**Background**

Model builders steer cars, boats and aircraft with standard-size analogue servos: one turning output shaft, driven from a receiver's pulses. We make small plastic and metal components and want our own servo, 200,000 a year. It must replace any standard servo without changes to the model.

**Goals**

- At 6 V: 0.29 N m stalled, 0.1 N m steady (1 kg on a rod 10 mm from the axis) and 270°/s unloaded.
- Pulses of 1 to 2 ms command 90°. Total travel is 190°, between firm stops.
- Side knocks on the horn must not load the position sensor.
- The owner can change worn or broken gears with ordinary hand tools.
- Factory cost of 5 euros or less.

**Constraints**

- Supply of 4.8 to 6 V from the receiver, drawing about 2.8 W at most when stalled at 6 V.
- It drops from above, lead first, into an opening of 41 × 20.5 mm in a plate up to 3 mm thick. Four screws hold it, in standard rubber grommets for 4.2 mm holes on 49 × 10 mm.
- At most 30 mm below the plate's top face and 18 mm above it, shaft included.
- Standard horns: 25-tooth spline, 5.9 mm outside, held by a 2.6 mm thread-forming screw.
- Three-pole receiver plug at 2.54 mm pitch, for 0.64 mm square pins.
- At most 50 g with its lead.
- Works from -10 to 60 °C, in vibration and field dust. It needn't be watertight.
- Our finest gear cutter is module 0.3. Assembly is by hand, with no sorting or reaming of parts to make them fit.

**Design reasoning**

**What the rod asks of the motor**

The steady load is 1 kg at 10 mm, or 9.81 × 0.01 = 0.098 N m. Stall is three times that: 0.29 N m puts 29 N on the same rod. These 29 N also push the shaft sideways, at the height of the horn.

The opening is 20.5 mm wide. With 1.2 mm walls and draft, a can motor of 17 mm is about the largest that fits. A bought three-pole motor, 17 × 18 mm with 13 ohms, gives 1.8 mN m stalled and 11,500 rpm. It draws 6 / 13 = 0.46 A, which is 2.8 W. For 270°/s (45 rpm) I need about 255:1. If each of four meshes loses a tenth, 0.65 of the torque arrives: 1.8 × 254 × 0.65 = 297 mN m. Speed and torque agree on one ratio, with almost nothing to spare.

**Four stages in 41 mm**

Three stages would need 6.3:1 each, say 9:57. At module 0.3 their centres are 9.9 mm apart. Three in a row, with the motor's radius at one end and the last wheel's at the other, take 3 × 9.9 + 8.5 + 8.8 = 47 mm, and would cover the mounting screws. Folded, they would be short enough, but the last mesh needs module 0.4 for strength, and a 57-tooth wheel of that module is 22.8 mm across its pitch circle, wider than the opening.

Four stages fold up. The motor sits at one end and the output at the other, with one column between them. The train goes from the motor to the middle, back to a gear above the motor, to the middle again and out. The centres are 9, 9, 9 and 11.4 mm.

On 9 mm centres, module 0.25 would allow 10:62 for the first stage, but our cutter stops at 0.3. That leaves 60 teeth for the pair. A split of 10:50 gives 224:1 in all, and only 0.26 N m. So the pinion gets nine teeth: 9:51, 10:50, 10:35 and 16:41 make 254:1. Pinions are shifted outward and wheels inward by the same amount, which strengthens the small gears and keeps the centres.

The second gear has to turn on the motor's axis, where the pinion already is. A hood on the gear deck stands over the pinion and carries a short pin, and the gear is a bell that covers the hood. The first gear reaches under the hood from the open side.

The last mesh carries most. The third gear has 0.13 N m at stall, so 0.13 / 0.0032 = 41 N at its pinion. Over 4.2 mm of face at module 0.4, with a Lewis factor of 0.32, that is about 76 MPa at a tip-loaded root. Acetal yields near 65 MPa cold, so this gear is glass-filled nylon. The other plastic gears are acetal, which hardly swells with moisture. The motor's pinion is brass, hobbed from bar, because it must keep its grip on a 1 mm shaft.

The pins are hardened steel, 1.2 mm thick. The output mesh alone puts 44 N (the 41 N and its separating part) near mid-span. Over 9 mm the moment is 44 × 9 / 4 = 99 N mm, or 580 MPa in a section of 0.17 mm³. Soft wire would bend.

**Bearings for the price**

The rod pulls at 41.9 mm above the base. The output's bearings are centred near 35.25 and 26.55 mm, so the upper one takes 29 × 15.35 / 8.7 = 51 N from the rod and up to 10 N from the mesh. On a 6.02 mm journal and 1.9 mm of straight bore, 61 N is 5 MPa, at 45 rpm. Ball races would run with less play, but the load doesn't need them and 5 euros doesn't allow them. Two sintered bronze bushes do the work. The upper one sits on six crush ribs in the top case, so it needs no fitting. The lower one is pressed into the output gear and runs on a hollow boss of the deck.

**Keeping the rod's pull off the potentiometer**

The simplest sensor drive fixes the potentiometer's shaft straight into the output. Then every knock that takes up the bearing play bends that shaft. Instead the shaft rises through the hollow boss into a small acetal plate, trapped in the output gear. The plate slides one way on the shaft's flats and the other way in the gear, 0.2 mm to each side. The bearings' diametral play is only 0.06 and 0.08 mm. Turning play would read as a wandering neutral, so the slot is 0.01 mm tight and four prongs press lightly on the gear.

The potentiometer turns through 220°, which covers the 190°. A tab on the output gear meets two ribs in the top case at 95° to each side.

**Case, board and lead**

At 200,000 a year every plastic piece can have its own mould. The case is PBT with 30% glass: stiff at 60 °C, and its gear centres don't drift with moisture. It splits into three. The middle part carries motor, potentiometer, deck and pins, so one moulding sets the gear centres at the deck. The top part has the ears, upper bushing, stops and sockets for the pins' upper ends. The bottom part is a shallow cover. Stepped lips at both seams keep dust out. Four 2 × 28 mm screws from below clamp all three and reach 5.5 mm into the top.

One board, 16.6 × 36.1 × 1 mm, lies under the motor, with an upright controller and a bridge of four transistors rated 4 A. These five aren't drawn yet. A reversal draws about 0.9 A. The bridge should break before it makes. I'll check the controller's pin order against its data sheet before ordering boards, and measure how far its outputs overlap on the first ones.

A shorted bridge would put the receiver's battery across the ribbon and could set it alight, so a chip fuse sits between the supply's pad and all else on the board. Loaded to three quarters of its rating, it needs 0.9 / 0.75 = 1.2 A to carry a reversal, so I take 1.5 A. It opens within 5 s at 3 A. Even if 3 A lasted, each live core would make 3² × 0.134 = 1.2 W per metre and the ribbon would warm by only about 20 °C. The fuse's 0.1 ohm leaves 297 × 13 / 13.1 = 295 mN m at stall.

The ribbon leaves low, from the solder side, so that the servo can tilt into the frame lead first. A tongue of the middle case squeezes the rubber relief in the cover's notch.

**Putting it together**

The potentiometer clips in from below. The motor follows with its pinion on, and two screws draw it up. The board goes on the motor's foot, and tags and leads are soldered last so they bear no load. The first gear is lowered 0.8 mm off its axis, slid under the hood and dropped on a small boss. Then come the pins, second gear, output gear with its plate and ring, third gear, grease, top case, cover and screws. For service the same four screws open the train.

**Check against the brief**

- Torque of 0.29 N m and 270°/s: 0.295 N m by calculation, before losses in ribbon and bridge, so to be tested. The efficiency is assumed and the margin is thin. Speed is narrowly missed: the potentiometer's drag alone can take 2 / (254 × 0.65 × 1.8) = 0.7%, which leaves 269.7°/s. The motor must turn faster at the same torque and current. At 4.8 V torque and speed fall by about a fifth.
- Steady 0.1 N m: a third of stall; endurance to be tested.
- About 2.8 W: 0.47 A with the controller's share, or 2.8 W at the motor's nominal resistance. Nothing is left for motors below 13 ohms, so to be tested, and the maker must guarantee that minimum.
- Travel of 190°: met, 2 × 95°. 90° for 1 to 2 ms: to be tested on the first boards.
- Opening: the body is 40.55 × 20.15 mm at its widest, so it fits. Tilting in past the relief in a 3 mm plate is estimated to need 40.97 of the 41 mm: to be tested. Moulding tolerance exceeds that gap, so the case must get shorter or its base rounder first.
- Depth and height: 26.3 mm below and 15.6 mm above with the ears flat on the plate, met. The grommets' flanges may lift it by up to 2.4 mm.
- Grommet pattern (4.2 mm holes on 49 × 10 mm), spline (25 teeth, 5.9 mm), horn screw (2.1 mm pilot) and plug (three poles at 2.54 mm): met.
- Mass: about 44 g, of which the motor is 17 and the case 13. Met, against 50 g.
- Side knocks: not fully met. The plate's sliding friction still reaches the sensor, though the plate floats further than the bearings' play. I have to work out that force and ask the buyer whether it may stay.
- Gear change: met for the four plastic gears, with screwdriver and pliers; missed for the brass pinion, which stays on the soldered motor. Before release the motor's tags and the potentiometer's leads must plug into spring contacts on the board, so that the owner can change the motor with its pinion on. Their room under the board and their grip in vibration have to be worked out, and they add to the cost. The first gear comes out only after its pin is pulled.
- -10 to 60 °C, vibration and dust: to be tested.
- No sorting or reaming: to be tested at the moulds' trial. The gear bores must hold ±0.035 mm.
- Cost: not costed, so 5 euros isn't shown; parts and labour have to be priced. Plain bearings, moulded gears and one board serve it.

Some weak spots stay open. With the motor held, I estimate 1.7° of play at the horn. A crash, or a run into the stops at full speed, can strip teeth; the blow has to be worked out and the teeth made to suit. The output wheel sees 41 / (4.2 × 0.4 × 0.41) = 60 MPa if one tooth takes the whole stall load at its tip, and acetal yields near 45 MPa at 60 °C; normally the next tooth shares by then. The second gear's pinion sees much the same, 21 / (2.7 × 0.4 × 0.32) = 61 MPa, and the first gear's 6.1 / (1.3 × 0.3 × 0.3) = 52 MPa. Unless the shared load works out below 45 MPa, these three gears need a stronger plastic. Without pulses only friction holds the shaft. The model doesn't have the spring contacts yet.

design.py (build123d, millimetres) builds the pieces and their assembly, and ends with product, the parts list, where each made piece names the folder of its shop programs. Its other words: bodies: what moves as one, the first standing still; joins: how the copies of a body hold; joints: a tree, each at 0 in the pose drawn; stops: copies that meet at the end of a range; couples: gears, screws, belts and cables; cables: drawn only; order: each copy with the way it comes from, and how far; show: about six seconds of the product at work; yearly: how many are made in a year; spec: the ratings, loads, sizes and flows of such a product; drives: what moves each axis; tools: tool points with their payload; tolerances: datums, sizes and fits that matter, by piece. Part 1 of 2:

FILE: design.py
"""Standard-size analog RC servo with indirect potentiometer drive. X across the case, Y toward the lead, Z up."""
from math import acos, cos, pi, radians, sin, tan

from build123d import *


# ---- Four spur stages on three columns. A stage: module, pinion teeth, wheel teeth, pressure angle, profile shift (+ on the pinion, - on the wheel),
# and how many modules thinner the pinion's and the wheel's teeth are; these two add up to the backlash, and it comes off the stronger gear
STAGES = [(0.3, 9, 51, 20, 0.45, 0, 0.18),  # 10:62 at module 0.25 is finer than the finest hob
          (0.3, 10, 50, 25, 0.3, -0.05, 0.2), (0.4, 10, 35, 25, 0.3, -0.1, 0.2), (0.4, 16, 41, 22.5, 0.2, 0.15, -0.05)]
CENTRES = [module * (pinion + wheel) / 2 for module, pinion, wheel, *_ in STAGES]
OUTPUT_Y = 10.2
CENTRE_Y = OUTPUT_Y - CENTRES[3]
MOTOR_Y = CENTRE_Y - CENTRES[0]
TRAVEL = 95  # from neutral to each stop
HORN_R = 10  # where the rod hooks into the user's horn

# ---- Case
CASE_W, CASE_L, CASE_R = 19.8, 40.2, 1.2  # at the upper seam; the draft widens it downward
DRAFT = 0.5
UPPER_SEAM = 24.0
LOWER_SEAM = 4.0
FLARE = (UPPER_SEAM - LOWER_SEAM) * tan(radians(DRAFT))
BLEND_R, SEAM_R, BASE_R = 0.3, 0.15, 0.7  # small outside edges, the edges of the upper seam, and the edge of the base
WALL, TOP_WALL, FLOOR_T = 1.2, 1.0, 1.0
LIP_H, LIP_W, SKIRT, SEAM_GAP = 0.8, 0.5, 0.8, 0.1  # stepped dust lips at both seams
COVER_WALL = SKIRT + SEAM_GAP + LIP_W
LEAD_IN, ROOT_R = 0.3, 0.4  # chamfers at seats and radii in inside corners
SCREW_PITCH = (15.4, 35.8)  # four case screws from below
SCREW_D, SCREW_L, SCREW_HEAD_D, SCREW_HEAD_H = 2.0, 28.0, 3.2, 1.2
SCREW_SEAT, SCREW_HOLE, SCREW_PILOT = 1.5, 2.2, 1.7
POST_R = 2.0
FIT_PLAY, CRUSH, CRUSH_R, CRUSH_RIBS = 0.12, 0.03, 0.4, 6  # a ribbed seat's play, how far its crush ribs stand into what they hold, their radius and number

# ---- Top case
TOP_Z, EDGE_R = 35.2, 0.6
SLOPE_Y, SHOULDER_Z = -4.0, 32.3
FIELD_W, FIELD_Y0, FIELD_Y1, FIELD_H, FIELD_R, NOTCH_R = 17.6, 0.0, 18.8, 0.4, 1.0, 3.1
FIELD_Z = TOP_Z + FIELD_H
PAD_Y0, PAD_Y1, RAMP_ANGLE, LOBE_R = -13.6, -1.3, 45, 2.0
LABEL_W, LABEL_L, LABEL_T, LABEL_R, LABEL_Y = 15.8, 10.2, 0.2, 0.5, -7.5
CONE_R0, CONE_R1, CONE_Z, CROWN_R, CROWN_Z = 7.1, 5.6, 37.0, 4.7, 37.4
TICK_STEP, TICK_R, TICK_L, TICK_W, TICK_DEEP = 30, 7.75, 1.1, 0.35, 0.2
EAR_Z, EAR_T, EAR_W, EAR_SPAN, EAR_R = 26.3, 2.5, 17.8, 54.4, 1.0
MOUNT_PITCH, MOUNT_D, MOUNT_GAP = (10.0, 49.0), 4.2, 2.7  # standard servo mounting pattern, for rubber grommets
MOUNT_SEAT_D, MOUNT_SEAT_DEEP = 6.0, 0.1
RIB_W, RIB_H, RIB_END = 1.8, 1.5, 24.0
ROOF_Z, ROOF_T = 34.1, 1.1
STOP_T, STOP_R = 1.8, 5.0  # the ribs end clear of the bushing's way in

# ---- Middle case
DECK_Z, DECK_T, DECK_RIM = 23.2, 1.2, 0.65
DECK_UNDER = DECK_Z - DECK_T
GUIDE_R, GUIDE_Z, GUIDE_LEAD_IN, GUIDE_PLAY = 0.9, 26.1, 0.4, 0.01  # dowels that centre the top case by its walls before it meets the pins
GUIDE_SPACING = 8.6, 29.0  # of the pairs at the ends and at the sides
HOOD_R, HOOD_BORE, HOOD_FRONT, HOOD_NOSE_R, HOOD_UNDER, HOOD_Z = 3.2, 4.0, 0.8, 1.7, 25.3, 27.5
FIRST_SLIDE, NEST_R, NEST_H = 0.8, 1.25, 0.5  # the first gear is lowered this far off its pin, slid under the hood, and drops on a boss that centres it
BOSS_D, BOSS_PLAY, BOSS_BORE, BOSS_Z, THRUST_R, THRUST_Z = 5.0, 0.06, 3.3, 27.8, 3.6, 25.3
CLIP_W, CLIP_T, CLIP_BARB, CLIP_NOSE, CLIP_WINDOW = 3.0, 0.9, 0.4, 1.4, (1.3, 3.4)

# ---- Compound gears and their pins, all greased with silicone
END_PLAY = 0.1
PINION_Z, PINION_H, PINION_PRESS, PINION_LEAD_IN = 23.2, 1.8, 0.01, 0.15
FIRST_Z, FIRST_FACE, FIRST_H = 23.5, 1.1, 2.9
SECOND_Z, SECOND_FACE, SECOND_H = 24.9, 1.3, 8.7
BELL_R, BELL_WALL, BELL_DEEP, COLLAR_H = 3.6, 1.1, 3.0, 1.6
THIRD_Z, THIRD_FACE, THIRD_H, THIRD_DISH, DISH_R = 26.5, 2.7, 7.1, 0.8, 4.5
# Bores, seats and journals are precision mouldings on ground core pins, which are lapped to size at the mould's trial
HUB_D, GEAR_BORE = 2.8, 1.25
GATES, FIRST_GATE_R, SECOND_GATE_R = 3, 2.8, 5.0  # rings of pin gates under the two lower gears
GROOVE_W, GROOVE_DEEP, WELL_D, WELL_DEEP = 1.6, 0.4, 2.0, 0.5  # their stubs run in a groove of the deck and stand in wells of the second gear
PIN_D, PIN_SEAT, PIN_SOCKET, PIN_CHAMFER = 1.2, 1.19, 1.21, 0.15  # the pins are pressed into the deck, and the top case slips over them
LONG_PIN_Z, LONG_PIN_L = 22.5, 12.0
SHORT_PIN_Z, SHORT_PIN_L = 25.8, 9.0
PIN_SOCKETS = [(CENTRE_Y, THIRD_Z + THIRD_H - THIRD_DISH + END_PLAY), (MOTOR_Y, SECOND_Z + SECOND_H + END_PLAY)]  # y and z of their mouths in the top case

# ---- Output gear and its bearings; WHEEL_Z and CORE_DEEP count from the gear's lowest face
OUTPUT_Z = THRUST_Z + END_PLAY
SPLINE_TEETH, SPLINE_D, SPLINE_ROOT, SPLINE_TOP = 25, 5.9, 5.3, 41.9  # Futaba 25T horn spline
MOUTH_D, MOUTH_DEEP = 3.2, 2.0
HORN_PILOT, HORN_PILOT_DEEP = 2.1, 7.5  # for a 2.6 thread-forming horn screw
WHEEL_Z, WHEEL_FACE, WEB_T, RIM_R, SOCKET_R = 1.1, 4.2, 1.4, 6.5, 5.3
SHOULDER_D, JOURNAL_D, JOURNAL_PLAY, CORE_D, CORE_DEEP = 7.4, 6.1, 0.08, 3.6, 7.6  # the journal swells with heat and round the horn screw
TAB_W, TAB_R, TAB_H = 3.0, 7.2, 2.2
RING_D, RING_H, RING_PRESS = 8.5, 2.5, 0.05  # a thumb press; the thrust collar shuts it in
BUSH_D, BUSH_H = 9.2, 2.3  # crush ribs hold it and spare the brittle boss; the gear's shoulder shuts it in
BUSH_CHAMFER, BUSH_LAND = 0.2, 0.15
PLATE_W, PLATE_T, PLATE_WALL, PLATE_FLOAT = 5.0, 1.6, 0.8, 0.2
PRONG_REACH, PRONG_TIP_R = 2.8, 0.5
PRONG_SQUEEZE, PLATE_GRIP = 0.02, 0.01  # how far the pocket bends each prong, and how tight the slot is on the shaft's flats
POCKET_W = PLATE_W - PLATE_WALL + 2 * (PRONG_TIP_R - PRONG_SQUEEZE)

# ---- Motor, potentiometer and board
MOTOR_D, MOTOR_L, MOTOR_BOSS_D, MOTOR_BOSS_H, MOTOR_SHAFT_D = 17.0, 18.0, 5.0, 1.0, 1.0
MOTOR_CAP_D, MOTOR_CAP_T, MOTOR_FOOT_D, MOTOR_STANDOFF, MOTOR_REAR_H = 16.2, 1.5, 8.0, 0.8, 1.5  # the nylon end cap's foot keeps the can off the board
MOTOR_CAN_L, MOTOR_TAG = MOTOR_L - MOTOR_STANDOFF, (0.3, 1.2, 4.0)
MOTOR_SCREW_D, MOTOR_SCREW_L, MOTOR_SCREW_PITCH, MOTOR_TAG_PITCH = 1.6, 3.0, 10.0, 12.0
POT_Z, POT_D, POT_H, POT_NECK_D = 21.0, 13.0, 5.5, 6.0
POT_SHAFT_D, POT_FLATS, POT_SHAFT_L, POT_LUG_Y, POT_LUG = 3.0, 2.0, 9.0, 5.4, (1.6, 1.0)
POT_LEAD_X, POT_LEAD_PITCH, POT_LEAD_D = -5.0, 2.5, 0.6
CLIP_X, CLIP_Z = POT_D / 2 + 0.05, POT_Z - POT_H - END_PLAY  # where the clips catch it
CLIP_ROOT_X = CLIP_X + (DECK_UNDER - CLIP_Z) * tan(radians(DRAFT))
BOARD_W, BOARD_Y0, BOARD_Y1, BOARD_T, BOARD_NOTCH_R = 16.6, -18.5, 17.6, 1.0, 2.4
BOARD_Z = DECK_UNDER - MOTOR_L - BOARD_T
BOARD_BEARING_HOLE, TAG_HOLE, LEAD_HOLE, CHIP_HOLE = 5.4, 1.4, 0.9, 0.8
CONTROLLER_AT, CONTROLLER_PINS = (4.0, 7.8), [(1.27 * (-1) ** k, (k - 6.5) * 1.27) for k in range(14)]  # ZIP-14, upright along the board
WIRE_PAD_X, WIRE_PAD_Y, WIRE_PAD_PITCH = -1.0, 14.0, 2.0
FUSE, FUSE_AT = (1.6, 3.2, 0.6), (WIRE_PAD_X, 10.4)  # beside the supply's pad, under the potentiometer

# ---- Lead and plug
WIRE_D = 1.3
WIRE_Z = BOARD_Z - WIRE_D / 2  # it leaves low, from the solder side, so that the servo tilts into a frame opening of 41 x 20.5
NECK_W, NECK_H, RELIEF_FLANGE, RELIEF_TAIL = 6.4, 2 * (WIRE_Z - FLOOR_T), 0.9, 2.0
RELIEF_SLOT, NECK_SQUEEZE = (3 * WIRE_D - 0.1, WIRE_D - 0.1), 0.3  # the slot is tight on the ribbon, and the case squeezes the neck onto it
PLUG_W, PLUG_L, PLUG_T, PLUG_PITCH = 7.9, 14.0, 2.6, 2.54  # J-type servo plug, for 0.64 square pins at 2.54
PLUG_WINDOW_Y, SOCKET_L = 8.6, 10.5
PLUG_AT, PLUG_TURN = (-65.5, 10.5, 0), -18
# The ribbon's middle core: x, y, z and the ribbon's twist from level
LEAD = [(-2, 32, 3, 25), (-6, 38, 5.5, 55), (-10.5, 43, 9, 80), (-13, 48, 13, 85), (-18, 50.5, 18, 95), (-31.5, 51, 27, 105), (-43, 50.5, 34, 110),
        (-52.5, 48.5, 39, 125), (-57.5, 43, 42, 125), (-58.5, 36, 44, 100), (-52, 26, 45, 55), (-46, 17, 45, 55), (-44.5, 11, 44.5, 75), (-42.5, 5, 44, 75),
        (-34.5, -6, 40, 50), (-32.5, -12, 35, 40), (-29.5, -18, 28, 20), (-25.5, -24, 17, 30), (-23.5, -28, 9.5, 70), (-25.5, -32.5, 4, 105), (-34, -35.5, 3, 130),
        (-42, -34.5, 3, 120), (-51, -29.5, 3, 100), (-63.5, -17.5, 3, 75), (-66, -8, 2.5, 40), (-66.5, 1, 1.6, 10)]

ON_BASE = (Align.CENTER, Align.CENTER, Align.MIN)
HANGING = (Align.CENTER, Align.CENTER, Align.MAX)


def level(z):
    return Plane.XY.offset(z)


def case_outline(z, inset, post_r=0):
    """The case's outline at height z, set in by inset, less the four corner posts round the screws."""
    with BuildSketch(level(z)) as outline:
        RectangleRounded(CASE_W - 2 * inset, CASE_L - 2 * inset, max(CASE_R - inset, 0.3))
        if post_r:
            with GridLocations(SCREW_PITCH[0] + 2 * post_r, SCREW_PITCH[1] + 2 * post_r, 2, 2):
                RectangleRounded(4 * post_r, 4 * post_r, post_r, mode=Mode.SUBTRACT)
    return outline.sketch


def case_prism(z0, z1, inset, post_r=0, angle=DRAFT, end_r=0):
    """The case's outline drawn from z0 to z1, narrowing by its draft, its edge at z1 rounded by end_r."""
    with BuildPart() as prism:
        extrude(case_outline(z0, inset, post_r), z1 - z0)
        draft(prism.faces().filter_by(Axis.Z, reverse=True), Plane((0, 0, z0), z_dir=(0, 0, z1 - z0)), angle)
        if end_r:
            fillet(prism.edges().group_by(Axis.Z)[-1 if z1 > z0 else 0], end_r)
    return prism.part


def tip_radius(module, teeth, shift, *_):
    return module * (teeth / 2 + 1 + shift)


def gear_outline(z, module, teeth, shift, pressure_angle, thinning, turn=0):
    """Involute teeth with a full root radius, one of them on +X (turned by a share of the pitch)."""
    pressure = radians(pressure_angle)
    base, tip = module * teeth / 2 * cos(pressure), tip_radius(module, teeth, shift)
    start, root = tip - 2 * module, tip - 2.25 * module

    def flank(r, side):
        roll = acos(min(base / r, 1))
        half_gap = (pi / 2 - 2 * shift * tan(pressure) + thinning) / teeth - (tan(pressure) - pressure) + (tan(roll) - roll)
        return r * cos(half_gap), side * r * sin(half_gap)

    radii = [start + 0.41 * module * k for k in range(6)]
    with BuildSketch() as gap:
        with BuildLine():
            left, right = Spline([flank(r, 1) for r in radii]), Spline([flank(r, -1) for r in radii])
            ThreePointArc(left @ 0, (root, 0), right @ 0)
            Polyline(left @ 1, (tip + module, 0), right @ 1)
        make_face()
    with BuildSketch(level(z)) as outline:
        Circle(tip)
        with PolarLocations(0, teeth, (0.5 + turn) * 360 / teeth):
            add(gap.sketch, mode=Mode.SUBTRACT)
    return outline.sketch


def pinion_of(stage):
    module, teeth, _, pressure_angle, shift, thinning, _ = STAGES[stage]
    return module, teeth, shift, pressure_angle, thinning


def wheel_of(stage):
    module, _, teeth, pressure_angle, shift, _, thinning = STAGES[stage]
    return module, teeth, -shift, pressure_angle, thinning


def ribbed_seat(z, diameter, depth):
    """A seat on the output's axis, open downward. Its wall has draft; its straight crush ribs, each with a narrow land, hold a round part without play."""
    radius = (diameter + FIT_PLAY) / 2
    with BuildPart() as seat:
        with Locations((0, OUTPUT_Y, z)):
            Cone(radius + depth * tan(radians(DRAFT)), radius, depth, align=ON_BASE)
            with PolarLocations(diameter / 2 - 1.5 * CRUSH + CRUSH_R, CRUSH_RIBS):
                Cylinder(CRUSH_R, depth, align=ON_BASE, mode=Mode.SUBTRACT)
            Cylinder(diameter / 2 - CRUSH, depth, align=ON_BASE)
    return seat.part


def round_edges(part, radius):
    return part.edges().filter_by(GeomType.CIRCLE).filter_by(lambda edge: abs(edge.radius - radius) < 1e-4).sort_by(Axis.Z)


def make_top_case():
    end, slope = CASE_L / 2, (TOP_Z - SHOULDER_Z) / (CASE_L / 2 + SLOPE_Y)
    ramp_foot = PAD_Y0 - (FIELD_Z - SHOULDER_Z) / tan(radians(RAMP_ANGLE))
    ear_top = EAR_Z + EAR_T
    with BuildPart() as pad:  # carries the label, and has a lobe over the centre pin
        with BuildSketch(Plane.YZ):
            Polygon((ramp_foot, SHOULDER_Z), (PAD_Y1, SHOULDER_Z), (PAD_Y1, FIELD_Z), (PAD_Y0, FIELD_Z), align=None)
        extrude(amount=FIELD_W / 2, both=True)
        fillet(pad.edges().filter_by(lambda edge: edge.bounding_box().size.Z > 1), FIELD_R)
        fillet(pad.edges().group_by(Axis.Z)[-1], SEAM_R)
        with Locations((0, CENTRE_Y, TOP_Z)):
            Cylinder(LOBE_R, FIELD_H, align=ON_BASE)
    with BuildPart() as field:  # raised round the shaft, with its angle marks
        with BuildSketch(level(TOP_Z)):
            with Locations((0, (FIELD_Y0 + FIELD_Y1) / 2)):
                RectangleRounded(FIELD_W, FIELD_Y1 - FIELD_Y0, FIELD_R)
            with Locations((0, CENTRE_Y)):
                Circle(NOTCH_R, mode=Mode.SUBTRACT)
        extrude(amount=FIELD_H)
        fillet(field.edges().group_by(Axis.Z)[-1], SEAM_R)
        with BuildSketch(level(FIELD_Z)):
            with Locations((0, OUTPUT_Y)), PolarLocations(TICK_R, 360 // TICK_STEP - 1, TICK_STEP - 90, 360 - TICK_STEP):
                Rectangle(TICK_L, TICK_W)
        extrude(amount=-TICK_DEEP, mode=Mode.SUBTRACT)
    with BuildPart() as boss:
        with Locations((0, OUTPUT_Y, FIELD_Z)):
            Cone(CONE_R0, CONE_R1, CONE_Z - FIELD_Z, align=ON_BASE)
            Cylinder(CROWN_R, CROWN_Z - FIELD_Z, align=ON_BASE)
        fillet(round_edges(boss, CONE_R1), BLEND_R)
        fillet(round_edges(boss, CROWN_R)[-1], SEAM_R)
    with BuildPart() as ears:  # with their ribs and open holes
        with BuildSketch(level(EAR_Z)):
            RectangleRounded(EAR_W, EAR_SPAN, EAR_R)
        extrude(amount=EAR_T, taper=DRAFT)
        fillet(ears.edges().group_by(Axis.Z)[-1], BLEND_R)
        with BuildSketch(level(ear_top)):
            RectangleRounded(RIB_W, 2 * RIB_END, 0.6)
        extrude(amount=RIB_H, taper=2)
        fillet(ears.edges().group_by(Axis.Z)[-1], BLEND_R)
        with BuildSketch(level(EAR_Z)):
            with GridLocations(*MOUNT_PITCH, 2, 2):
                Circle(MOUNT_D / 2)
            with GridLocations(MOUNT_PITCH[0], EAR_SPAN, 2, 2):
                Rectangle(MOUNT_GAP, MOUNT_D)
        extrude(amount=EAR_T, mode=Mode.SUBTRACT)
        with Locations((0, 0, ear_top)), GridLocations(*MOUNT_PITCH, 2, 2):
            Cylinder(MOUNT_SEAT_D / 2, MOUNT_SEAT_DEEP, align=HANGING, mode=Mode.SUBTRACT)
    with BuildPart() as room:  # the gear chamber
        add(case_prism(UPPER_SEAM, ROOF_Z, TOP_WALL, POST_R, end_r=ROOT_R))
        with BuildSketch(Plane.YZ):
            Polygon((-end, SHOULDER_Z - ROOF_T), (SLOPE_Y, ROOF_Z), (SLOPE_Y, TOP_Z), (-end, TOP_Z), align=None)
        extrude(amount=CASE_W, both=True, mode=Mode.SUBTRACT)
        with BuildSketch(Plane.YZ):
            Polygon((ramp_foot + 0.9, SHOULDER_Z - ROOF_T + 0.3), (SLOPE_Y, SHOULDER_Z - ROOF_T + 0.3), (SLOPE_Y, ROOF_Z), (PAD_Y0 + 0.2, ROOF_Z), align=None)
        extrude(amount=FIELD_W / 2 - TOP_WALL, both=True)
        with BuildSketch(level(ROOF_Z)):  # the stop ribs, which the output gear's tab meets
            with Locations((0, OUTPUT_Y)):
                for side in (1, -1):
                    with Locations(Rot(Z=90 - side * TRAVEL)), Locations((STOP_R, -side * (TAB_W + STOP_T) / 2)):
                        Rectangle(CASE_W / 2 - STOP_R, STOP_T, align=(Align.MIN, Align.CENTER))
        extrude(amount=OUTPUT_Z + WHEEL_Z + WHEEL_FACE + 0.3 - ROOF_Z, mode=Mode.SUBTRACT)
        for y, mouth in PIN_SOCKETS:
            with Locations((0, y, mouth)):
                Cylinder(HUB_D / 2 + 0.2, 2, align=ON_BASE, mode=Mode.SUBTRACT)
    with BuildPart() as top:
        # Shell, sloping down to the motor end, with the label pad rising from the slope
        add(case_prism(EAR_Z, TOP_Z, 0))
        with BuildSketch(Plane.YZ):
            Polygon((-end - 1, SHOULDER_Z - slope), (SLOPE_Y, TOP_Z), (SLOPE_Y, TOP_Z + 1), (-end - 1, TOP_Z + 1), align=None)
        extrude(amount=CASE_W, both=True, mode=Mode.SUBTRACT)
        fillet([e for e in top.edges() if e.bounding_box().min.Z > SHOULDER_Z - 1 and (abs(e.center().X) > 1 or abs(e.center().Y) > end - 1)], EDGE_R)
        extrude(case_outline(UPPER_SEAM, 0), EAR_Z - UPPER_SEAM)
        fillet(top.edges().group_by(Axis.Z)[0], SEAM_R)
        add([pad, field, boss, ears])
        # Inside: chamber, bushing seat, pin sockets and screw pilots
        add(room, mode=Mode.SUBTRACT)
        add(ribbed_seat(ROOF_Z, BUSH_D, BUSH_H), mode=Mode.SUBTRACT)
        with Locations((0, OUTPUT_Y, ROOF_Z)):
            Cone(BUSH_D / 2 + LEAD_IN, BUSH_D / 2 - LEAD_IN, 2 * LEAD_IN, align=ON_BASE, mode=Mode.SUBTRACT)
            Cylinder(JOURNAL_D / 2 + 0.2, CROWN_Z - ROOF_Z, align=ON_BASE, mode=Mode.SUBTRACT)
        for y, mouth in PIN_SOCKETS:
            with Locations(Location((0, y, mouth), (180, 0, 0))):
                CounterSinkHole(PIN_SOCKET / 2, PIN_SOCKET / 2 + LEAD_IN, SHORT_PIN_Z + SHORT_PIN_L + END_PLAY - mouth, 90)
        with Locations(Location((0, 0, UPPER_SEAM), (180, 0, 0))), GridLocations(*SCREW_PITCH, 2, 2):
            CounterSinkHole(SCREW_PILOT / 2, SCREW_HOLE / 2, SCREW_SEAT + SCREW_L + 0.8 - UPPER_SEAM, 60)
        with Locations((0, SCREW_PITCH[1] / 2, SCREW_SEAT + SCREW_L)), GridLocations(SCREW_PITCH[0], 0, 2, 1):  # the tall posts are cored on up, against sink
            Cone(SCREW_PILOT / 2 - 0.05, SCREW_PILOT / 2 - 0.15, ROOF_Z - 0.4 - SCREW_SEAT - SCREW_L, align=ON_BASE, mode=Mode.SUBTRACT)
    return top.part


def make_middle_case():
    height, nest_z = UPPER_SEAM - LOWER_SEAM, FIRST_Z + NEST_H - END_PLAY
    guide_inset = 2 * (TOP_WALL + GUIDE_PLAY + GUIDE_R)
    with BuildPart() as guide:  # drafted like the top case's wall; its full radius lies at the seam
        with Locations((0, 0, DECK_Z)):
            Cone(*(GUIDE_R + (UPPER_SEAM - z) * tan(radians(DRAFT)) for z in (DECK_Z, GUIDE_Z)), GUIDE_Z - DECK_Z, align=ON_BASE)
        chamfer(guide.edges().sort_by(Axis.Z)[-1], GUIDE_LEAD_IN)
    with BuildPart() as boss:  # hollow journal of the output gear, its thrust collar relieved for the first gear
        with Locations((0, OUTPUT_Y, DECK_Z)):
            Cylinder(THRUST_R, THRUST_Z - DECK_Z, align=ON_BASE)
        with Locations((0, CENTRE_Y + FIRST_SLIDE, DECK_Z)):
            Cylinder(tip_radius(*wheel_of(0)) + 0.1, THRUST_Z - DECK_Z, align=ON_BASE, mode=Mode.SUBTRACT)
        with Locations((0, OUTPUT_Y, DECK_Z)):
            Cylinder((BOSS_D - BOSS_PLAY) / 2, BOSS_Z - DECK_Z, align=ON_BASE)
        chamfer(boss.edges().sort_by(Axis.Z)[-1], LEAD_IN)
    with BuildPart() as hood:  # stands over the motor's pinion and carries the short pin
        with Locations((0, MOTOR_Y, DECK_Z)):
            Cone(HOOD_R, HOOD_R - 0.1, HOOD_Z - DECK_Z, align=ON_BASE)
        split(bisect_by=Plane((0, MOTOR_Y + HOOD_FRONT, DECK_Z), z_dir=(0, -1, -tan(radians(DRAFT)))))
        with Locations((0, MOTOR_Y, HOOD_UNDER)):
            Cylinder(HOOD_NOSE_R, HOOD_Z - HOOD_UNDER, align=ON_BASE)
            Cylinder(HOOD_BORE / 2, HOOD_UNDER - DECK_Z, align=HANGING, mode=Mode.SUBTRACT)
    with BuildPart() as middle:
        add(case_prism(LOWER_SEAM, UPPER_SEAM, -FLARE, end_r=SEAM_R))
        # Upper lip, the sunk gear deck and two dowels at each corner
        add(case_prism(UPPER_SEAM, UPPER_SEAM + LIP_H, TOP_WALL + SEAM_GAP, POST_R + SEAM_GAP, 5))
        extrude(case_outline(DECK_Z, TOP_WALL + SEAM_GAP + DECK_RIM, POST_R + SEAM_GAP + DECK_RIM), 2, mode=Mode.SUBTRACT)
        with Locations(*GridLocations(GUIDE_SPACING[0], CASE_L - guide_inset, 2, 2), *GridLocations(CASE_W - guide_inset, GUIDE_SPACING[1], 2, 2)):
            add(guide)
        # Motor room, the rebate for the cover's lip and the tongue that presses on the strain relief
        add(case_prism(LOWER_SEAM, DECK_UNDER, WALL - FLARE, POST_R, end_r=ROOT_R), mode=Mode.SUBTRACT)
        extrude(case_outline(LOWER_SEAM, SKIRT - FLARE), LIP_H, mode=Mode.SUBTRACT)
        with Locations((0, CASE_L / 2 + FLARE - WALL / 2, FLOOR_T + NECK_H)):
            Box(NECK_W - 2 * SEAM_GAP, WALL - 2 * SEAM_GAP, LOWER_SEAM + LIP_H - FLOOR_T - NECK_H, align=ON_BASE)
        # Screw holes, cored from both ends
        with Locations((0, 0, LOWER_SEAM + height / 2)), GridLocations(*SCREW_PITCH, 2, 2):
            Cone(SCREW_HOLE / 2, SCREW_HOLE / 2 + 0.1, height / 2, align=ON_BASE, mode=Mode.SUBTRACT)
            Cone(SCREW_HOLE / 2 + 0.1, SCREW_HOLE / 2, height / 2, align=HANGING, mode=Mode.SUBTRACT)
        # Motor pilot and screw holes, hood and pin seats
        with Locations((0, MOTOR_Y, DECK_UNDER)):
            Cylinder(MOTOR_BOSS_D / 2 + 0.03, DECK_T, align=ON_BASE, mode=Mode.SUBTRACT)
            Cone(MOTOR_BOSS_D / 2 + LEAD_IN, MOTOR_BOSS_D / 2, LEAD_IN, align=ON_BASE, mode=Mode.SUBTRACT)
            with GridLocations(MOTOR_SCREW_PITCH, 0, 2, 1):
                Cylinder(MOTOR_SCREW_D / 2 + 0.1, DECK_T, align=ON_BASE, mode=Mode.SUBTRACT)
        add(hood)
        with Locations((0, CENTRE_Y, DECK_Z)):
            Cone(NEST_R + LEAD_IN, NEST_R, nest_z - DECK_Z, align=ON_BASE)
        for y, mouth, floor in ((CENTRE_Y, nest_z, LONG_PIN_Z), (MOTOR_Y, HOOD_Z, SHORT_PIN_Z)):
            with Locations((0, y, mouth)):
                CounterSinkHole(PIN_SEAT / 2, PIN_SEAT / 2 + LEAD_IN, mouth - floor, 90)
        # Groove for the stubs of the first gear's gates
        with BuildSketch(level(DECK_Z)), Locations((0, CENTRE_Y)):
            Circle(FIRST_GATE_R + GROOVE_W / 2)
            Circle(FIRST_GATE_R - GROOVE_W / 2, mode=Mode.SUBTRACT)
        extrude(amount=-GROOVE_DEEP, mode=Mode.SUBTRACT)
        fillet([edge for side in (1, -1) for edge in round_edges(middle, FIRST_GATE_R + side * GROOVE_W / 2) if abs(edge.center().Z - DECK_Z + GROOVE_DEEP) < 1e-4], LEAD_IN)
        # Output boss; under it the potentiometer's collar and lug hole, both with crush ribs and a lead-in, and its two clips
        add(boss)
        with Locations((0, OUTPUT_Y, POT_Z)):
            Cylinder(POT_NECK_D / 2 + WALL, DECK_UNDER - POT_Z, align=ON_BASE)
        add(ribbed_seat(POT_Z, POT_NECK_D, DECK_UNDER - POT_Z), mode=Mode.SUBTRACT)
        with Locations((0, OUTPUT_Y, POT_Z)):
            Cone(POT_NECK_D / 2 + LEAD_IN, POT_NECK_D / 2 - LEAD_IN, 2 * LEAD_IN, align=ON_BASE, mode=Mode.SUBTRACT)
            Cone(BOSS_BORE / 2 + 0.07, BOSS_BORE / 2, BOSS_Z - POT_Z, align=ON_BASE, mode=Mode.SUBTRACT)
        with BuildSketch(level(DECK_UNDER)):
            with Locations((0, OUTPUT_Y + POT_LUG_Y)):
                Rectangle(POT_LUG[0] + FIT_PLAY, POT_LUG[1] + 2 * FIT_PLAY)
                with GridLocations(POT_LUG[0] + 2 * (CRUSH_R - CRUSH), 0, 2, 1):
                    Circle(CRUSH_R, mode=Mode.SUBTRACT)
            with Locations((0, OUTPUT_Y)), GridLocations(2 * CLIP_ROOT_X - CLIP_WINDOW[0], 0, 2, 1):
                Rectangle(*CLIP_WINDOW)
        extrude(amount=DECK_T, mode=Mode.SUBTRACT)
        with BuildSketch(level(DECK_UNDER)), Locations((0, OUTPUT_Y + POT_LUG_Y)):
            Rectangle(POT_LUG[0] + 2 * LEAD_IN, POT_LUG[1] + 2 * LEAD_IN + FIT_PLAY)
        extrude(amount=LEAD_IN + END_PLAY, taper=45, mode=Mode.SUBTRACT)
        with BuildSketch(Plane.XZ.offset(-OUTPUT_Y)):
            Polygon((CLIP_ROOT_X, DECK_UNDER), (CLIP_X, CLIP_Z), (CLIP_X - CLIP_BARB, CLIP_Z), (CLIP_X - CLIP_BARB, CLIP_Z - 0.3), (CLIP_X + 0.2, CLIP_Z - CLIP_NOSE),
                    (CLIP_X + CLIP_T - 0.03, CLIP_Z - CLIP_NOSE), (CLIP_ROOT_X + CLIP_T, DECK_UNDER), align=None)
            mirror(about=Plane.YZ)
        extrude(amount=CLIP_W / 2, both=True)
    return middle.part


def make_bottom_cover():
    ledge_z = BOARD_Z - END_PLAY
    with BuildPart() as cover:
        add(case_prism(LOWER_SEAM, 0, -FLARE, end_r=BASE_R))
        # Lip, tray and the corner ledges under the board
        extrude(case_outline(LOWER_SEAM, SKIRT + SEAM_GAP - FLARE), LIP_H)
        extrude(case_outline(ledge_z, COVER_WALL - FLARE, POST_R + 0.1), LOWER_SEAM, mode=Mode.SUBTRACT)
        add(case_prism(ledge_z, FLOOR_T, COVER_WALL - FLARE, BOARD_NOTCH_R + 0.5, 1, ROOT_R), mode=Mode.SUBTRACT)
        # Notch for the strain relief and seats for the screw heads
        with Locations((0, CASE_L / 2, FLOOR_T)):
            Box(NECK_W, 4 * WALL, LOWER_SEAM + LIP_H, align=ON_BASE, mode=Mode.SUBTRACT)
        with Locations(Rot(X=180)), GridLocations(*SCREW_PITCH, 2, 2):
            CounterBoreHole(SCREW_HOLE / 2, SCREW_HEAD_D / 2 + 0.1, SCREW_SEAT, LOWER_SEAM + LIP_H)
    return cover.part


def make_label():
    with BuildPart() as label:
        with BuildSketch():
            RectangleRounded(LABEL_W, LABEL_L, LABEL_R)
        extrude(amount=LABEL_T)
    return label.part


def make_pinion():
    with BuildPart() as pinion:
        extrude(gear_outline(0, *pinion_of(0)), PINION_H)
        Hole((MOTOR_SHAFT_D - PINION_PRESS) / 2)
        chamfer(round_edges(pinion, (MOTOR_SHAFT_D - PINION_PRESS) / 2)[0], PINION_LEAD_IN)
    return pinion.part


def make_first_gear():
    with BuildPart() as gear:
        extrude(gear_outline(0, *wheel_of(0)), FIRST_FACE)
        extrude(gear_outline(FIRST_FACE, *pinion_of(1), turn=0.5), FIRST_H - FIRST_FACE)
        Cone(NEST_R + END_PLAY + LEAD_IN, NEST_R + END_PLAY, NEST_H, align=ON_BASE, mode=Mode.SUBTRACT)  # sits over the deck's boss
        Hole(GEAR_BORE / 2)
        chamfer(round_edges(gear, GEAR_BORE / 2)[-1], LEAD_IN)
    return gear.part


def make_second_gear():
    bell_h = BELL_DEEP + BELL_WALL
    with BuildPart() as gear:
        # The bell that covers the hood, with its thrust hub
        Cylinder(BELL_R + BELL_WALL + 1, SECOND_FACE, align=ON_BASE)
        with Locations((0, 0, SECOND_FACE)):
            Cone(BELL_R + BELL_WALL, BELL_R + BELL_WALL - 0.1, bell_h - SECOND_FACE, align=ON_BASE)
        fillet(round_edges(gear, BELL_R + BELL_WALL - 0.1), ROOT_R + 0.4)
        fillet(round_edges(gear, BELL_R + BELL_WALL), ROOT_R)
        extrude(gear_outline(0, *wheel_of(1)), SECOND_FACE)
        Cone(BELL_R, BELL_R - 0.1, BELL_DEEP, align=ON_BASE, mode=Mode.SUBTRACT)
        fillet(round_edges(gear, BELL_R - 0.1), ROOT_R)
        with Locations((0, 0, HOOD_Z + END_PLAY - SECOND_Z)):
            Cylinder(HUB_D / 2, BELL_WALL, align=ON_BASE)
        with PolarLocations(SECOND_GATE_R, GATES):  # wells keep the gates' stubs off the first gear and the motor screws
            Cone(WELL_D / 2, WELL_D / 2 - 0.05, WELL_DEEP, align=ON_BASE, mode=Mode.SUBTRACT)
        # A collar braces the pinion's teeth up to the third gear's wheel
        with Locations((0, 0, bell_h)):
            Cone(tip_radius(*pinion_of(2)) + 0.2, tip_radius(*pinion_of(2)) + 0.1, COLLAR_H, align=ON_BASE)
        extrude(gear_outline(bell_h + COLLAR_H, *pinion_of(2)), SECOND_H - bell_h - COLLAR_H)
        Hole(GEAR_BORE / 2)
        chamfer(round_edges(gear, GEAR_BORE / 2)[0], LEAD_IN)
    return gear.part


def make_third_gear():
    wheel_z = THIRD_H - THIRD_FACE
    with BuildPart() as gear:
        extrude(gear_outline(0, *pinion_of(3)), wheel_z)
        extrude(gear_outline(wheel_z, *wheel_of(2)), THIRD_FACE)
        with Locations((0, 0, THIRD_H)):  # dished web, clear of the pin's socket
            Cone(DISH_R - THIRD_DISH, DISH_R, THIRD_DISH, align=HANGING, mode=Mode.SUBTRACT)
        fillet(round_edges(gear, DISH_R - THIRD_DISH), ROOT_R)
        Hole(GEAR_BORE / 2)
        chamfer(round_edges(gear, GEAR_BORE / 2)[0], LEAD_IN)
    return gear.part


def make_output_gear():
    web_top, pocket_top = WHEEL_Z + WHEEL_FACE, RING_H + PLATE_T + 2 * END_PLAY
    shoulder, spline_z, tip = ROOF_Z - END_PLAY - OUTPUT_Z, CROWN_Z - 0.6 - OUTPUT_Z, SPLINE_TOP - OUTPUT_Z
    with BuildPart() as spline:
        with BuildSketch(level(spline_z)):
            serration = ((SPLINE_ROOT, -0.42), (SPLINE_D, -0.12), (SPLINE_D, 0.12), (SPLINE_ROOT, 0.42))  # diameter, share of the pitch
            Polygon([Vector(d / 2, 0).rotate(Axis.Z, (k + share) * 360 / SPLINE_TEETH) for k in range(SPLINE_TEETH) for d, share in serration], align=None)
        extrude(amount=tip - spline_z)
        with Locations((0, 0, tip)):  # lead-in for the horn
            Cone(SPLINE_D / 2 - 0.2 + tip, SPLINE_D / 2 - 0.2, tip, align=HANGING, mode=Mode.INTERSECT)
    with BuildPart() as pocket:  # the ring's seat runs on between two flats, which lead the drive plate in and bear on its prongs
        with BuildSketch(Plane.YZ):
            with BuildLine():
                Polyline((0, RING_H), (POCKET_W / 2 + LEAD_IN, RING_H), (POCKET_W / 2, RING_H + LEAD_IN), (POCKET_W / 2, pocket_top), (0, pocket_top))
                mirror(about=Plane.YZ)
            make_face()
        extrude(amount=RING_D / 2, both=True)
        Cylinder((RING_D - RING_PRESS) / 2, pocket_top, align=ON_BASE, mode=Mode.INTERSECT)
    with BuildPart() as gear:
        # Rim, web and socket
        extrude(gear_outline(WHEEL_Z, *wheel_of(3)), WHEEL_FACE)
        with Locations((0, 0, WHEEL_Z)):
            Cone(RIM_R + 0.05, RIM_R, WHEEL_FACE - WEB_T, align=ON_BASE, mode=Mode.SUBTRACT)
        Cone(SOCKET_R, SOCKET_R + 0.07, web_top - WEB_T, align=ON_BASE)
        # Shoulder, stop tab and journal
        with Locations((0, 0, web_top)):
            Cone(SHOULDER_D / 2, SHOULDER_D / 2 - 0.05, shoulder - web_top, align=ON_BASE)
            fillet([edge for r in (RIM_R, SOCKET_R + 0.07, SHOULDER_D / 2) for edge in round_edges(gear, r)], LEAD_IN)
            Box(TAB_R, TAB_W, TAB_H, align=(Align.MIN, Align.CENTER, Align.MIN))
        with Locations((0, 0, shoulder)):
            Cylinder((JOURNAL_D - JOURNAL_PLAY) / 2, spline_z - shoulder, align=ON_BASE)
        add(spline)
        # Seat of the bearing ring, pocket of the drive plate and room for the potentiometer's shaft
        Cylinder((RING_D - RING_PRESS) / 2, RING_H, align=ON_BASE, mode=Mode.SUBTRACT)
        Cone(RING_D / 2 + LEAD_IN, RING_D / 2 - LEAD_IN, 2 * LEAD_IN, align=ON_BASE, mode=Mode.SUBTRACT)
        add(pocket, mode=Mode.SUBTRACT)
        Cone(CORE_D / 2 + 0.1, CORE_D / 2 - 0.1, CORE_DEEP, align=ON_BASE, mode=Mode.SUBTRACT)
        # Mouth and pilot for the horn screw
        with Locations((0, 0, tip)):
            Cone(MOUTH_D / 2 - 0.2, MOUTH_D / 2, MOUTH_DEEP, align=HANGING, mode=Mode.SUBTRACT)
            Cone(HORN_PILOT / 2 - 0.07, HORN_PILOT / 2 + 0.07, HORN_PILOT_DEEP, align=HANGING, mode=Mode.SUBTRACT)
    return gear.part


def plain_bush(outside, bore, height):
    """Oil-filled; each chamfer ends in a land, for the punch."""
    with BuildPart() as bush:
        with BuildSketch(Plane.XZ):
            with Locations(((outside + bore) / 4, height / 2)):
                face = Rectangle((outside - bore) / 2 - 2 * BUSH_LAND, height)
                chamfer(face.vertices(), BUSH_CHAMFER)
        revolve(axis=Axis.Z)
        with Locations((0, 0, BUSH_CHAMFER)):
            Cylinder(outside / 2, height - 2 * BUSH_CHAMFER, align=ON_BASE)
        Hole(bore / 2)
    return bush.part


def make_bearing_ring():
    return plain_bush(RING_D, BOSS_D, RING_H)


def make_upper_bushing():
    return plain_bush(BUSH_D, JOURNAL_D, BUSH_H)


def make_drive_plate():
    """An Oldham coupling without play, alike both ways up. Its closed slot drives both flats of the potentiometer's shaft and slides along them;
    its four prongs press on the flats of the output gear's pocket and slide at right angles to that."""
    prong_pitch = PLATE_W - PLATE_WALL
    with BuildPart() as plate:
        with BuildSketch() as outline:
            Rectangle(POT_FLATS + 2 * PLATE_WALL, PLATE_W)
            with GridLocations(0, prong_pitch, 1, 2):
                Rectangle(2 * PRONG_REACH, PLATE_WALL)
            fillet(outline.vertices().filter_by(lambda corner: abs(corner.X) < PRONG_REACH - PRONG_TIP_R), LEAD_IN)
            with GridLocations(2 * PRONG_REACH, prong_pitch, 2, 2):
                Circle(PRONG_TIP_R)
            RectangleRounded(POT_FLATS - PLATE_GRIP, POT_SHAFT_D + 2 * PLATE_FLOAT, 0.35, mode=Mode.SUBTRACT)
        extrude(amount=PLATE_T)
        chamfer([edge for face in plate.faces().filter_by(Axis.Z) for edge in face.inner_wires()[0].edges()], LEAD_IN)
    return plate.part


def make_board():
    with BuildPart() as board:
        with BuildSketch():
            with Locations((0, (BOARD_Y0 + BOARD_Y1) / 2)):
                Rectangle(BOARD_W, BOARD_Y1 - BOARD_Y0)
            with GridLocations(SCREW_PITCH[0] + 2 * BOARD_NOTCH_R, SCREW_PITCH[1] + 2 * BOARD_NOTCH_R, 2, 2):
                RectangleRounded(4 * BOARD_NOTCH_R, 4 * BOARD_NOTCH_R, BOARD_NOTCH_R, mode=Mode.SUBTRACT)
        extrude(amount=BOARD_T)
        with Locations((0, MOTOR_Y)):
            Hole(BOARD_BEARING_HOLE / 2)
            with GridLocations(MOTOR_TAG_PITCH, 0, 2, 1):
                Hole(TAG_HOLE / 2)
        with Locations((POT_LEAD_X, OUTPUT_Y)), GridLocations(0, POT_LEAD_PITCH, 1, 3):
            Hole(LEAD_HOLE / 2)
        with Locations((WIRE_PAD_X, WIRE_PAD_Y)), GridLocations(WIRE_PAD_PITCH, 0, 3, 1):
            Hole(LEAD_HOLE / 2)
        with Locations(CONTROLLER_AT), Locations(*CONTROLLER_PINS):
            Hole(CHIP_HOLE / 2)
    return board.part


def make_strain_relief():
    """Along Z, from the inside of the case's wall outward. Its flanges stand out sideways only, and slide down both faces of the cover's wall."""
    groove = COVER_WALL + 2 * SEAM_GAP
    flange = NECK_W + 2 * RELIEF_FLANGE, NECK_H
    with BuildPart() as relief:
        Box(NECK_W, NECK_H + NECK_SQUEEZE, groove, align=ON_BASE)
        with BuildSketch(level(-RELIEF_FLANGE), level(groove)):
            RectangleRounded(*flange, 0.8)
        extrude(amount=RELIEF_FLANGE)
        with BuildSketch(level(groove + RELIEF_FLANGE)):
            RectangleRounded(NECK_W - 0.4, NECK_H - 0.1, 1.0)
        extrude(amount=RELIEF_TAIL, taper=3)
        with BuildSketch():
            SlotOverall(*RELIEF_SLOT)
        extrude(amount=10, both=True, mode=Mode.SUBTRACT)
    return relief.part


# ---- Bought parts
def make_motor_can():
    """Front face on z = 0."""
    with BuildPart() as can:
        Cylinder(MOTOR_D / 2, MOTOR_CAN_L, align=HANGING)
        fillet(can.edges().sort_by(Axis.Z)[-1], 0.6)
        Cylinder(MOTOR_BOSS_D / 2, MOTOR_BOSS_H, align=ON_BASE)
        Hole(MOTOR_SHAFT_D / 2 + 0.02)
        with Locations((0, 0, -MOTOR_CAN_L)):
            Cylinder(6.0, MOTOR_CAN_L - 3, align=ON_BASE, mode=Mode.SUBTRACT)
            Cylinder(MOTOR_CAP_D / 2, MOTOR_CAP_T, align=ON_BASE, mode=Mode.SUBTRACT)
        with GridLocations(MOTOR_SCREW_PITCH, 0, 2, 1):
            Cylinder(MOTOR_SCREW_D / 2, 2.6, align=HANGING, mode=Mode.SUBTRACT)
    return can.part


def make_motor_end_cap():
    """The can's rim on z = 0. Its bearing is open, so that an anvil backs the shaft while the pinion is pressed on."""
    with BuildPart() as cap:
        Cylinder(MOTOR_CAP_D / 2, MOTOR_CAP_T, align=ON_BASE)
        Cylinder(MOTOR_FOOT_D / 2, MOTOR_STANDOFF, align=HANGING)
        Cylinder(MOTOR_BOSS_D / 2, MOTOR_STANDOFF + MOTOR_REAR_H, align=HANGING)
        Hole(MOTOR_SHAFT_D / 2 + 0.02)
        with GridLocations(MOTOR_TAG_PITCH, 0, 2, 1):
            Box(*MOTOR_TAG[:2], 1, align=ON_BASE, mode=Mode.SUBTRACT)
    return cap.part


def make_motor_tag():
    """Its root stands in the end cap."""
    with BuildPart() as tag:
        with Locations((0, 0, 1)):
            Box(*MOTOR_TAG, align=HANGING)
    return tag.part


def make_motor_rotor():
    """Shaft, three-pole armature and commutator."""
    with BuildPart() as rotor:
        with BuildSketch(level(-4.5)):
            Circle(5.7)
            with PolarLocations(5.7, 3):
                Rectangle(5, 1.2, mode=Mode.SUBTRACT)
        extrude(amount=-8)
        with Locations((0, 0, -3.1)):
            Cylinder(1.6, MOTOR_CAN_L - MOTOR_CAP_T - 3.2, align=HANGING)
        with Locations((0, 0, -MOTOR_L - MOTOR_REAR_H)):
            Cylinder(MOTOR_SHAFT_D / 2, MOTOR_L + MOTOR_REAR_H + PINION_Z + PINION_H - DECK_UNDER, align=ON_BASE)
        chamfer(rotor.edges().sort_by(Axis.Z)[-1], PINION_LEAD_IN)
    return rotor.part


def make_potentiometer():
    """Front face on z = 0, with its locating lug and three long leads."""
    with BuildPart() as pot:
        Cylinder(POT_D / 2, POT_H, align=HANGING)
        chamfer(pot.edges().sort_by(Axis.Z)[-1], LEAD_IN)
        Cylinder(POT_NECK_D / 2, DECK_UNDER - POT_Z - END_PLAY, align=ON_BASE)
        with Locations((0, POT_LUG_Y)):
            Box(*POT_LUG, DECK_Z - POT_Z - END_PLAY, align=ON_BASE)
        chamfer(pot.edges().group_by(Axis.Z)[-1], 0.2)
        with Locations((POT_LEAD_X, 0)), GridLocations(0, POT_LEAD_PITCH, 1, 3):
            Cylinder(POT_LEAD_D / 2, POT_Z - BOARD_Z + 0.8, align=HANGING)
        with Locations((0, 0, -1.4)):
            Cylinder(4.7, 1.2, align=HANGING, mode=Mode.SUBTRACT)
            Cylinder(POT_SHAFT_D / 2 + 0.02, 3, align=ON_BASE, mode=Mode.SUBTRACT)
    return pot.part


def make_potentiometer_shaft():
    """With its wiper disc and two flats."""
    with BuildPart() as shaft:
        with Locations((0, 0, -1.5)):
            Cylinder(4.5, 1.0, align=HANGING)
            Cylinder(POT_SHAFT_D / 2, POT_SHAFT_L + 1.5, align=ON_BASE)
        with Locations((0, 0, POT_SHAFT_L)), GridLocations(POT_FLATS + 1, 0, 2, 1):
            Box(1, POT_SHAFT_D, 3, align=HANGING, mode=Mode.SUBTRACT)
        chamfer(shaft.edges().group_by(Axis.Z)[-1], LEAD_IN)
    return shaft.part


def make_fuse():
    """Chip size 1206, lying along the board."""
    with BuildPart() as fuse:
        Box(*FUSE, align=ON_BASE)
    return fuse.part


def gear_pin(length):
    with BuildPart() as pin:
        Cylinder(PIN_D / 2, length, align=ON_BASE)
        chamfer(pin.edges().filter_by(GeomType.CIRCLE), PIN_CHAMFER)
    return pin.part


def make_long_pin():
    return gear_pin(LONG_PIN_L)


def make_short_pin():
    return gear_pin(SHORT_PIN_L)


def cross_head_screw(d, length, head_h):
    with BuildPart() as screw:
        Cylinder(SCREW_HEAD_D / 2, head_h, align=ON_BASE)
        fillet(screw.edges().sort_by(Axis.Z)[-1], 0.6)
        Cylinder(d / 2, length, align=HANGING)
        chamfer(screw.edges().sort_by(Axis.Z)[0], 0.2)
        with BuildSketch(level(head_h)):
            Rectangle(1.8, 0.45)
            Rectangle(0.45, 1.8)
        extrude(amount=-0.8, mode=Mode.SUBTRACT)
    return screw.part


def make_case_screw():
    return cross_head_screw(SCREW_D, SCREW_L, SCREW_HEAD_H)


def make_motor_screw():
    return cross_head_screw(MOTOR_SCREW_D, MOTOR_SCREW_L, 1.3)


def make_plug_shell():
    """Wire end on y = 0, lying on z = 0; the key rib and a grip lug stand beside the signal pole."""
    with BuildPart() as shell:
        Box(PLUG_W, PLUG_L, PLUG_T, align=(Align.CENTER, Align.MIN, Align.MIN))
        with Locations((-PLUG_W / 2, 0, PLUG_T)):
            Box(0.6, PLUG_L, 0.9, align=(Align.MAX, Align.MIN, Align.MAX))
            Box(1.9, 1.5, 0.9, align=(Align.MAX, Align.MIN, Align.MAX))
        with GridLocations(PLUG_PITCH, 0, 3, 1):
            with Locations((0, 0, PLUG_T / 2)):
                Box(1.9, PLUG_L - 0.8, 1.8, align=(Align.CENTER, Align.MIN, Align.CENTER), mode=Mode.SUBTRACT)
                Box(1.0, PLUG_L, 1.0, align=(Align.CENTER, Align.MIN, Align.CENTER), mode=Mode.SUBTRACT)
            with Locations((0, PLUG_WINDOW_Y, PLUG_T)):
                Box(1.9, 2.0, 1, align=HANGING, mode=Mode.SUBTRACT)
    return shell.part

def make_plug_socket():
    """Crimp barrel, box for a 0.64 square pin, and the catch that stands in the shell's window."""
    rear = PLUG_L - 0.8 - SOCKET_L
    with BuildPart() as socket:
        with Locations((0, rear, PLUG_T / 2)):
            Box(1.8, SOCKET_L, 1.8, align=(Align.CENTER, Align.MIN, Align.CENTER))
        with Locations((0, PLUG_WINDOW_Y, PLUG_T - 0.1)):
            Box(1.6, 1.9, 0.5, align=HANGING)
        with BuildSketch(Plane.XZ.offset(-rear)), Locations((0, PLUG_T / 2)):
            Circle(WIRE_D / 2 + 0.03)
        extrude(amount=-3.5, mode=Mode.SUBTRACT)
        with Locations((0, PLUG_L, PLUG_T / 2)):
            Box(0.64, 7, 0.64, align=(Align.CENTER, Align.MAX, Align.CENTER), mode=Mode.SUBTRACT)
    return socket.part


def on_column(y, z):
    return Location((0, y, z), (0, 0, 90))


PLUG_PLACE = Location(PLUG_AT, (0, 0, PLUG_TURN))
WALL_INSIDE_Y = CASE_L / 2 + FLARE - COVER_WALL


def core(side):
    """One core of the ribbon, from its pad on the board to its socket in the plug: 1 ground, 0 supply, -1 signal."""
    ahead, into_plug = Vector(0, 1, 0), Vector(0, 1, 0).rotate(Axis.Z, PLUG_TURN)
    in_plug = lambda pitch, y: (PLUG_PLACE * Pos(side * pitch, y, PLUG_T / 2)).position
    way = [(Vector(WIRE_PAD_X + side * WIRE_PAD_PITCH, WIRE_PAD_Y, WIRE_Z), ahead), (Vector(side * WIRE_D, WALL_INSIDE_Y - RELIEF_FLANGE, WIRE_Z), ahead), (Vector(side * WIRE_D, WALL_INSIDE_Y + 6, WIRE_Z), ahead)]
    spine = [Vector(0, WALL_INSIDE_Y + 6, WIRE_Z), *(Vector(row[:3]) for row in LEAD), in_plug(0, 0)]
    for before, here, after, row in zip(spine, spine[1:], spine[2:], LEAD):
        run = ((here - before).normalized() + (after - here).normalized()).normalized()
        flat = run.cross(Vector(0, 0, 1)).normalized()
        way.append((here + (flat * cos(radians(row[3])) + flat.cross(run) * sin(radians(row[3]))) * side * WIRE_D, run))
    way += [(in_plug(PLUG_PITCH, 0), into_plug), (in_plug(PLUG_PITCH, 5), into_plug)]
    return [["case", [round(v, 2) for v in point], [round(v, 3) for v in run]] for point, run in way]


if __name__ == "__main__":
    case_screw, motor_screw, motor_tag, plug_socket = make_case_screw(), make_motor_screw(), make_motor_tag(), make_plug_socket()
    assembly = Compound(children=[
        Location() * make_middle_case(),  # Middle case-1
        Location() * make_top_case(),  # Top case-1
        Location() * make_bottom_cover(),  # Bottom cover-1
        Location((0, LABEL_Y, FIELD_Z)) * make_label(),  # Label-1
        Location((0, OUTPUT_Y, ROOF_Z)) * make_upper_bushing(),  # Upper bushing-1
        *[place * Location((0, 0, SCREW_SEAT), (180, 0, 0)) * case_screw for place in GridLocations(*SCREW_PITCH, 2, 2)],  # Case screw
        Location((0, 0, BOARD_Z)) * make_board(),  # Board-1
        Location((*FUSE_AT, BOARD_Z + BOARD_T)) * make_fuse(),  # Fuse-1
        Location((0, MOTOR_Y, DECK_UNDER)) * make_motor_can(),  # Motor can-1
        Location((0, MOTOR_Y, DECK_UNDER - MOTOR_CAN_L)) * make_motor_end_cap(),  # Motor end cap-1
        *[place * Location((0, MOTOR_Y, DECK_UNDER - MOTOR_CAN_L)) * motor_tag for place in GridLocations(MOTOR_TAG_PITCH, 0, 2, 1)],  # Motor tag
        Location((0, MOTOR_Y, DECK_UNDER)) * make_motor_rotor(),  # Motor rotor-1
        *[place * Location((0, MOTOR_Y, DECK_Z)) * motor_screw for place in GridLocations(MOTOR_SCREW_PITCH, 0, 2, 1)],  # Motor screw
        on_column(MOTOR_Y, PINION_Z) * make_pinion(),  # Pinion-1
        Location((0, CENTRE_Y, LONG_PIN_Z)) * make_long_pin(),  # Long pin-1
        Location((0, MOTOR_Y, SHORT_PIN_Z)) * make_short_pin(),  # Short pin-1
        on_column(CENTRE_Y, FIRST_Z) * make_first_gear(),  # First gear-1
        on_column(MOTOR_Y, SECOND_Z) * make_second_gear(),  # Second gear-1
        on_column(CENTRE_Y, THIRD_Z) * make_third_gear(),  # Third gear-1
        on_column(OUTPUT_Y, OUTPUT_Z) * make_output_gear(),  # Output gear-1
        on_column(OUTPUT_Y, OUTPUT_Z) * make_bearing_ring(),  # Bearing ring-1
        on_column(OUTPUT_Y, OUTPUT_Z + RING_H + END_PLAY) * make_drive_plate(),  # Drive plate-1
        Location((0, OUTPUT_Y, POT_Z)) * make_potentiometer(),  # Potentiometer-1
        on_column(OUTPUT_Y, POT_Z) * make_potentiometer_shaft(),  # Potentiometer shaft-1
        Location((0, WALL_INSIDE_Y - SEAM_GAP, WIRE_Z), (-90, 0, 0)) * make_strain_relief(),  # Strain relief-1
        PLUG_PLACE * make_plug_shell(),  # Plug shell-1
        *[PLUG_PLACE * place * plug_socket for place in GridLocations(PLUG_PITCH, 0, 3, 1)],  # Plug socket
    ])

MOTOR = "brushed three-pole DC motor 17 x 18 with nylon end cap, 6 V 13 ohm, 11500 rpm, 1.8 mNm stalled"
POTENTIOMETER = "rotary servo potentiometer 13 mm, 5 kohm linear, 220 degrees, turning torque 2 mNm at most"
PLUG = "servo plug J type, 3 crimp sockets at 2.54 mm, 6 V DC 3 A"
UP, DOWN = [0, 0, 1], [0, 0, -1]


def hinge(name, y, **more):
    return {"name": name, "type": "hinge", "on": "case", "moves": name, "at": [0, y, DECK_Z], "axis": UP, **more}


def mesh(stage, pinion_joint, wheel_joint, pinion, wheel):
    return {"follows": pinion_joint, "drive": wheel_joint, "ratio": -STAGES[stage][2] / STAGES[stage][1], "between": [pinion, wheel]}


product = {
    "name": "Standard RC servo with indirect drive (robbe FS 100)",
    "yearly": 200000,
    "pieces": {
        "Top case": {"folder": "top_case", "material": "PBT-GF30", "finish": "black plastic"},
        "Middle case": {"folder": "middle_case", "material": "PBT-GF30", "finish": "black plastic"},
        "Bottom cover": {"folder": "bottom_cover", "material": "PBT-GF30", "finish": "black plastic"},
        "Label": {"folder": "label", "material": "PET", "finish": "#c9b060 plastic"},
        "Pinion": {"folder": "pinion", "material": "brass C360", "finish": "brass"},
        "First gear": {"folder": "first_gear", "material": "acetal (POM)", "finish": "#e6dfcf plastic"},  # it doesn't swell into the finest mesh
        "Second gear": {"folder": "second_gear", "material": "acetal (POM)", "finish": "white plastic"},
        "Third gear": {"folder": "third_gear", "material": "PA6-GF30", "finish": "dark grey plastic"},  # filled: its teeth bear the most at stall
        "Output gear": {"folder": "output_gear", "material": "acetal (POM)", "finish": "#e6dfcf plastic"},
        "Bearing ring": {"folder": "bearing_ring", "material": "sintered bronze", "finish": "bronze"},
        "Upper bushing": {"folder": "upper_bushing", "material": "sintered bronze", "finish": "bronze"},
        "Drive plate": {"folder": "drive_plate", "material": "acetal (POM)", "finish": "white plastic"},  # drawn unsprung, its prongs in the pocket's flats
        "Board": {"folder": "board", "material": "FR4", "finish": "green plastic"},
        "Strain relief": {"folder": "strain_relief", "material": "rubber CR", "finish": "black rubber"},
        "Motor can": {"bought": MOTOR, "material": "steel", "finish": "zinc steel", "grams": 11.9,
                      "threads": [{"male": False, "d": MOTOR_SCREW_D, "pitch": 0.35, "from": [x, 0, 0], "to": [x, 0, -2.6]} for x in (-MOTOR_SCREW_PITCH / 2, MOTOR_SCREW_PITCH / 2)]},
        "Motor end cap": {"bought": MOTOR, "material": "PA6", "finish": "white plastic", "grams": 0.5},
        "Motor tag": {"bought": MOTOR, "material": "brass", "finish": "tin", "grams": 0.012},
        "Motor rotor": {"bought": MOTOR, "material": "steel", "finish": "steel", "grams": 4.5},
        "Potentiometer": {"bought": POTENTIOMETER, "material": "steel", "finish": "zinc steel", "grams": 1.8},
        "Potentiometer shaft": {"bought": POTENTIOMETER, "material": "brass", "finish": "brass", "grams": 0.7},
        "Fuse": {"bought": "chip fuse 1206, fast, 1.5 A, 32 V DC, opens within 5 s at 3 A, breaks 50 A, 0.1 ohm at most", "material": "FR4", "finish": "white plastic", "grams": 0.01},
        "Long pin": {"bought": "hardened and ground steel dowel pin 1.2 x 12", "material": "steel", "finish": "steel", "grams": 0.11},
        "Short pin": {"bought": "hardened and ground steel dowel pin 1.2 x 9", "material": "steel", "finish": "steel", "grams": 0.08},
        "Case screw": {"bought": "cross pan head thread-forming screw 2 x 28, head 3.2", "material": "steel", "finish": "zinc steel", "grams": 0.6,
                       "threads": [{"male": True, "d": SCREW_D, "pitch": -0.6, "from": [0, 0, 10 - SCREW_L], "to": [0, 0, -SCREW_L]}]},
        "Motor screw": {"bought": "ISO7045 M1.6x3"},  # bought with a locking patch on the thread
        "Plug shell": {"bought": PLUG, "material": "PA6", "finish": "black plastic", "grams": 0.2},
        "Plug socket": {"bought": PLUG, "material": "phosphor bronze", "finish": "tin", "grams": 0.08},
    },
    "bodies": {
        "case": ["Middle case-1"],
        # Drive plate and potentiometer shaft turn with the gear, but the plate also slides sideways on both
        "output": ["Output gear-1", "Bearing ring-1", "Drive plate-1", "Potentiometer shaft-1"],
        "third gear": ["Third gear-1"],
        "second gear": ["Second gear-1"],
        "first gear": ["First gear-1"],
        "motor": ["Motor rotor-1", "Pinion-1"],
    },
    "joins": [
        ["Pinion-1", "Motor rotor-1", "press"],
        ["Bearing ring-1", "Output gear-1", "press"],
        ["Upper bushing-1", "Top case-1", "press"],
        ["Long pin-1", "Middle case-1", "press"],
        ["Short pin-1", "Middle case-1", "press"],
        ["Potentiometer-1", "Middle case-1", "snap"],
        ["Motor tag-1", "Board-1", "solder"],
        ["Motor tag-2", "Board-1", "solder"],
        ["Potentiometer-1", "Board-1", "solder"],
        ["Fuse-1", "Board-1", "solder"],
        ["Label-1", "Top case-1", "glue"],
    ],
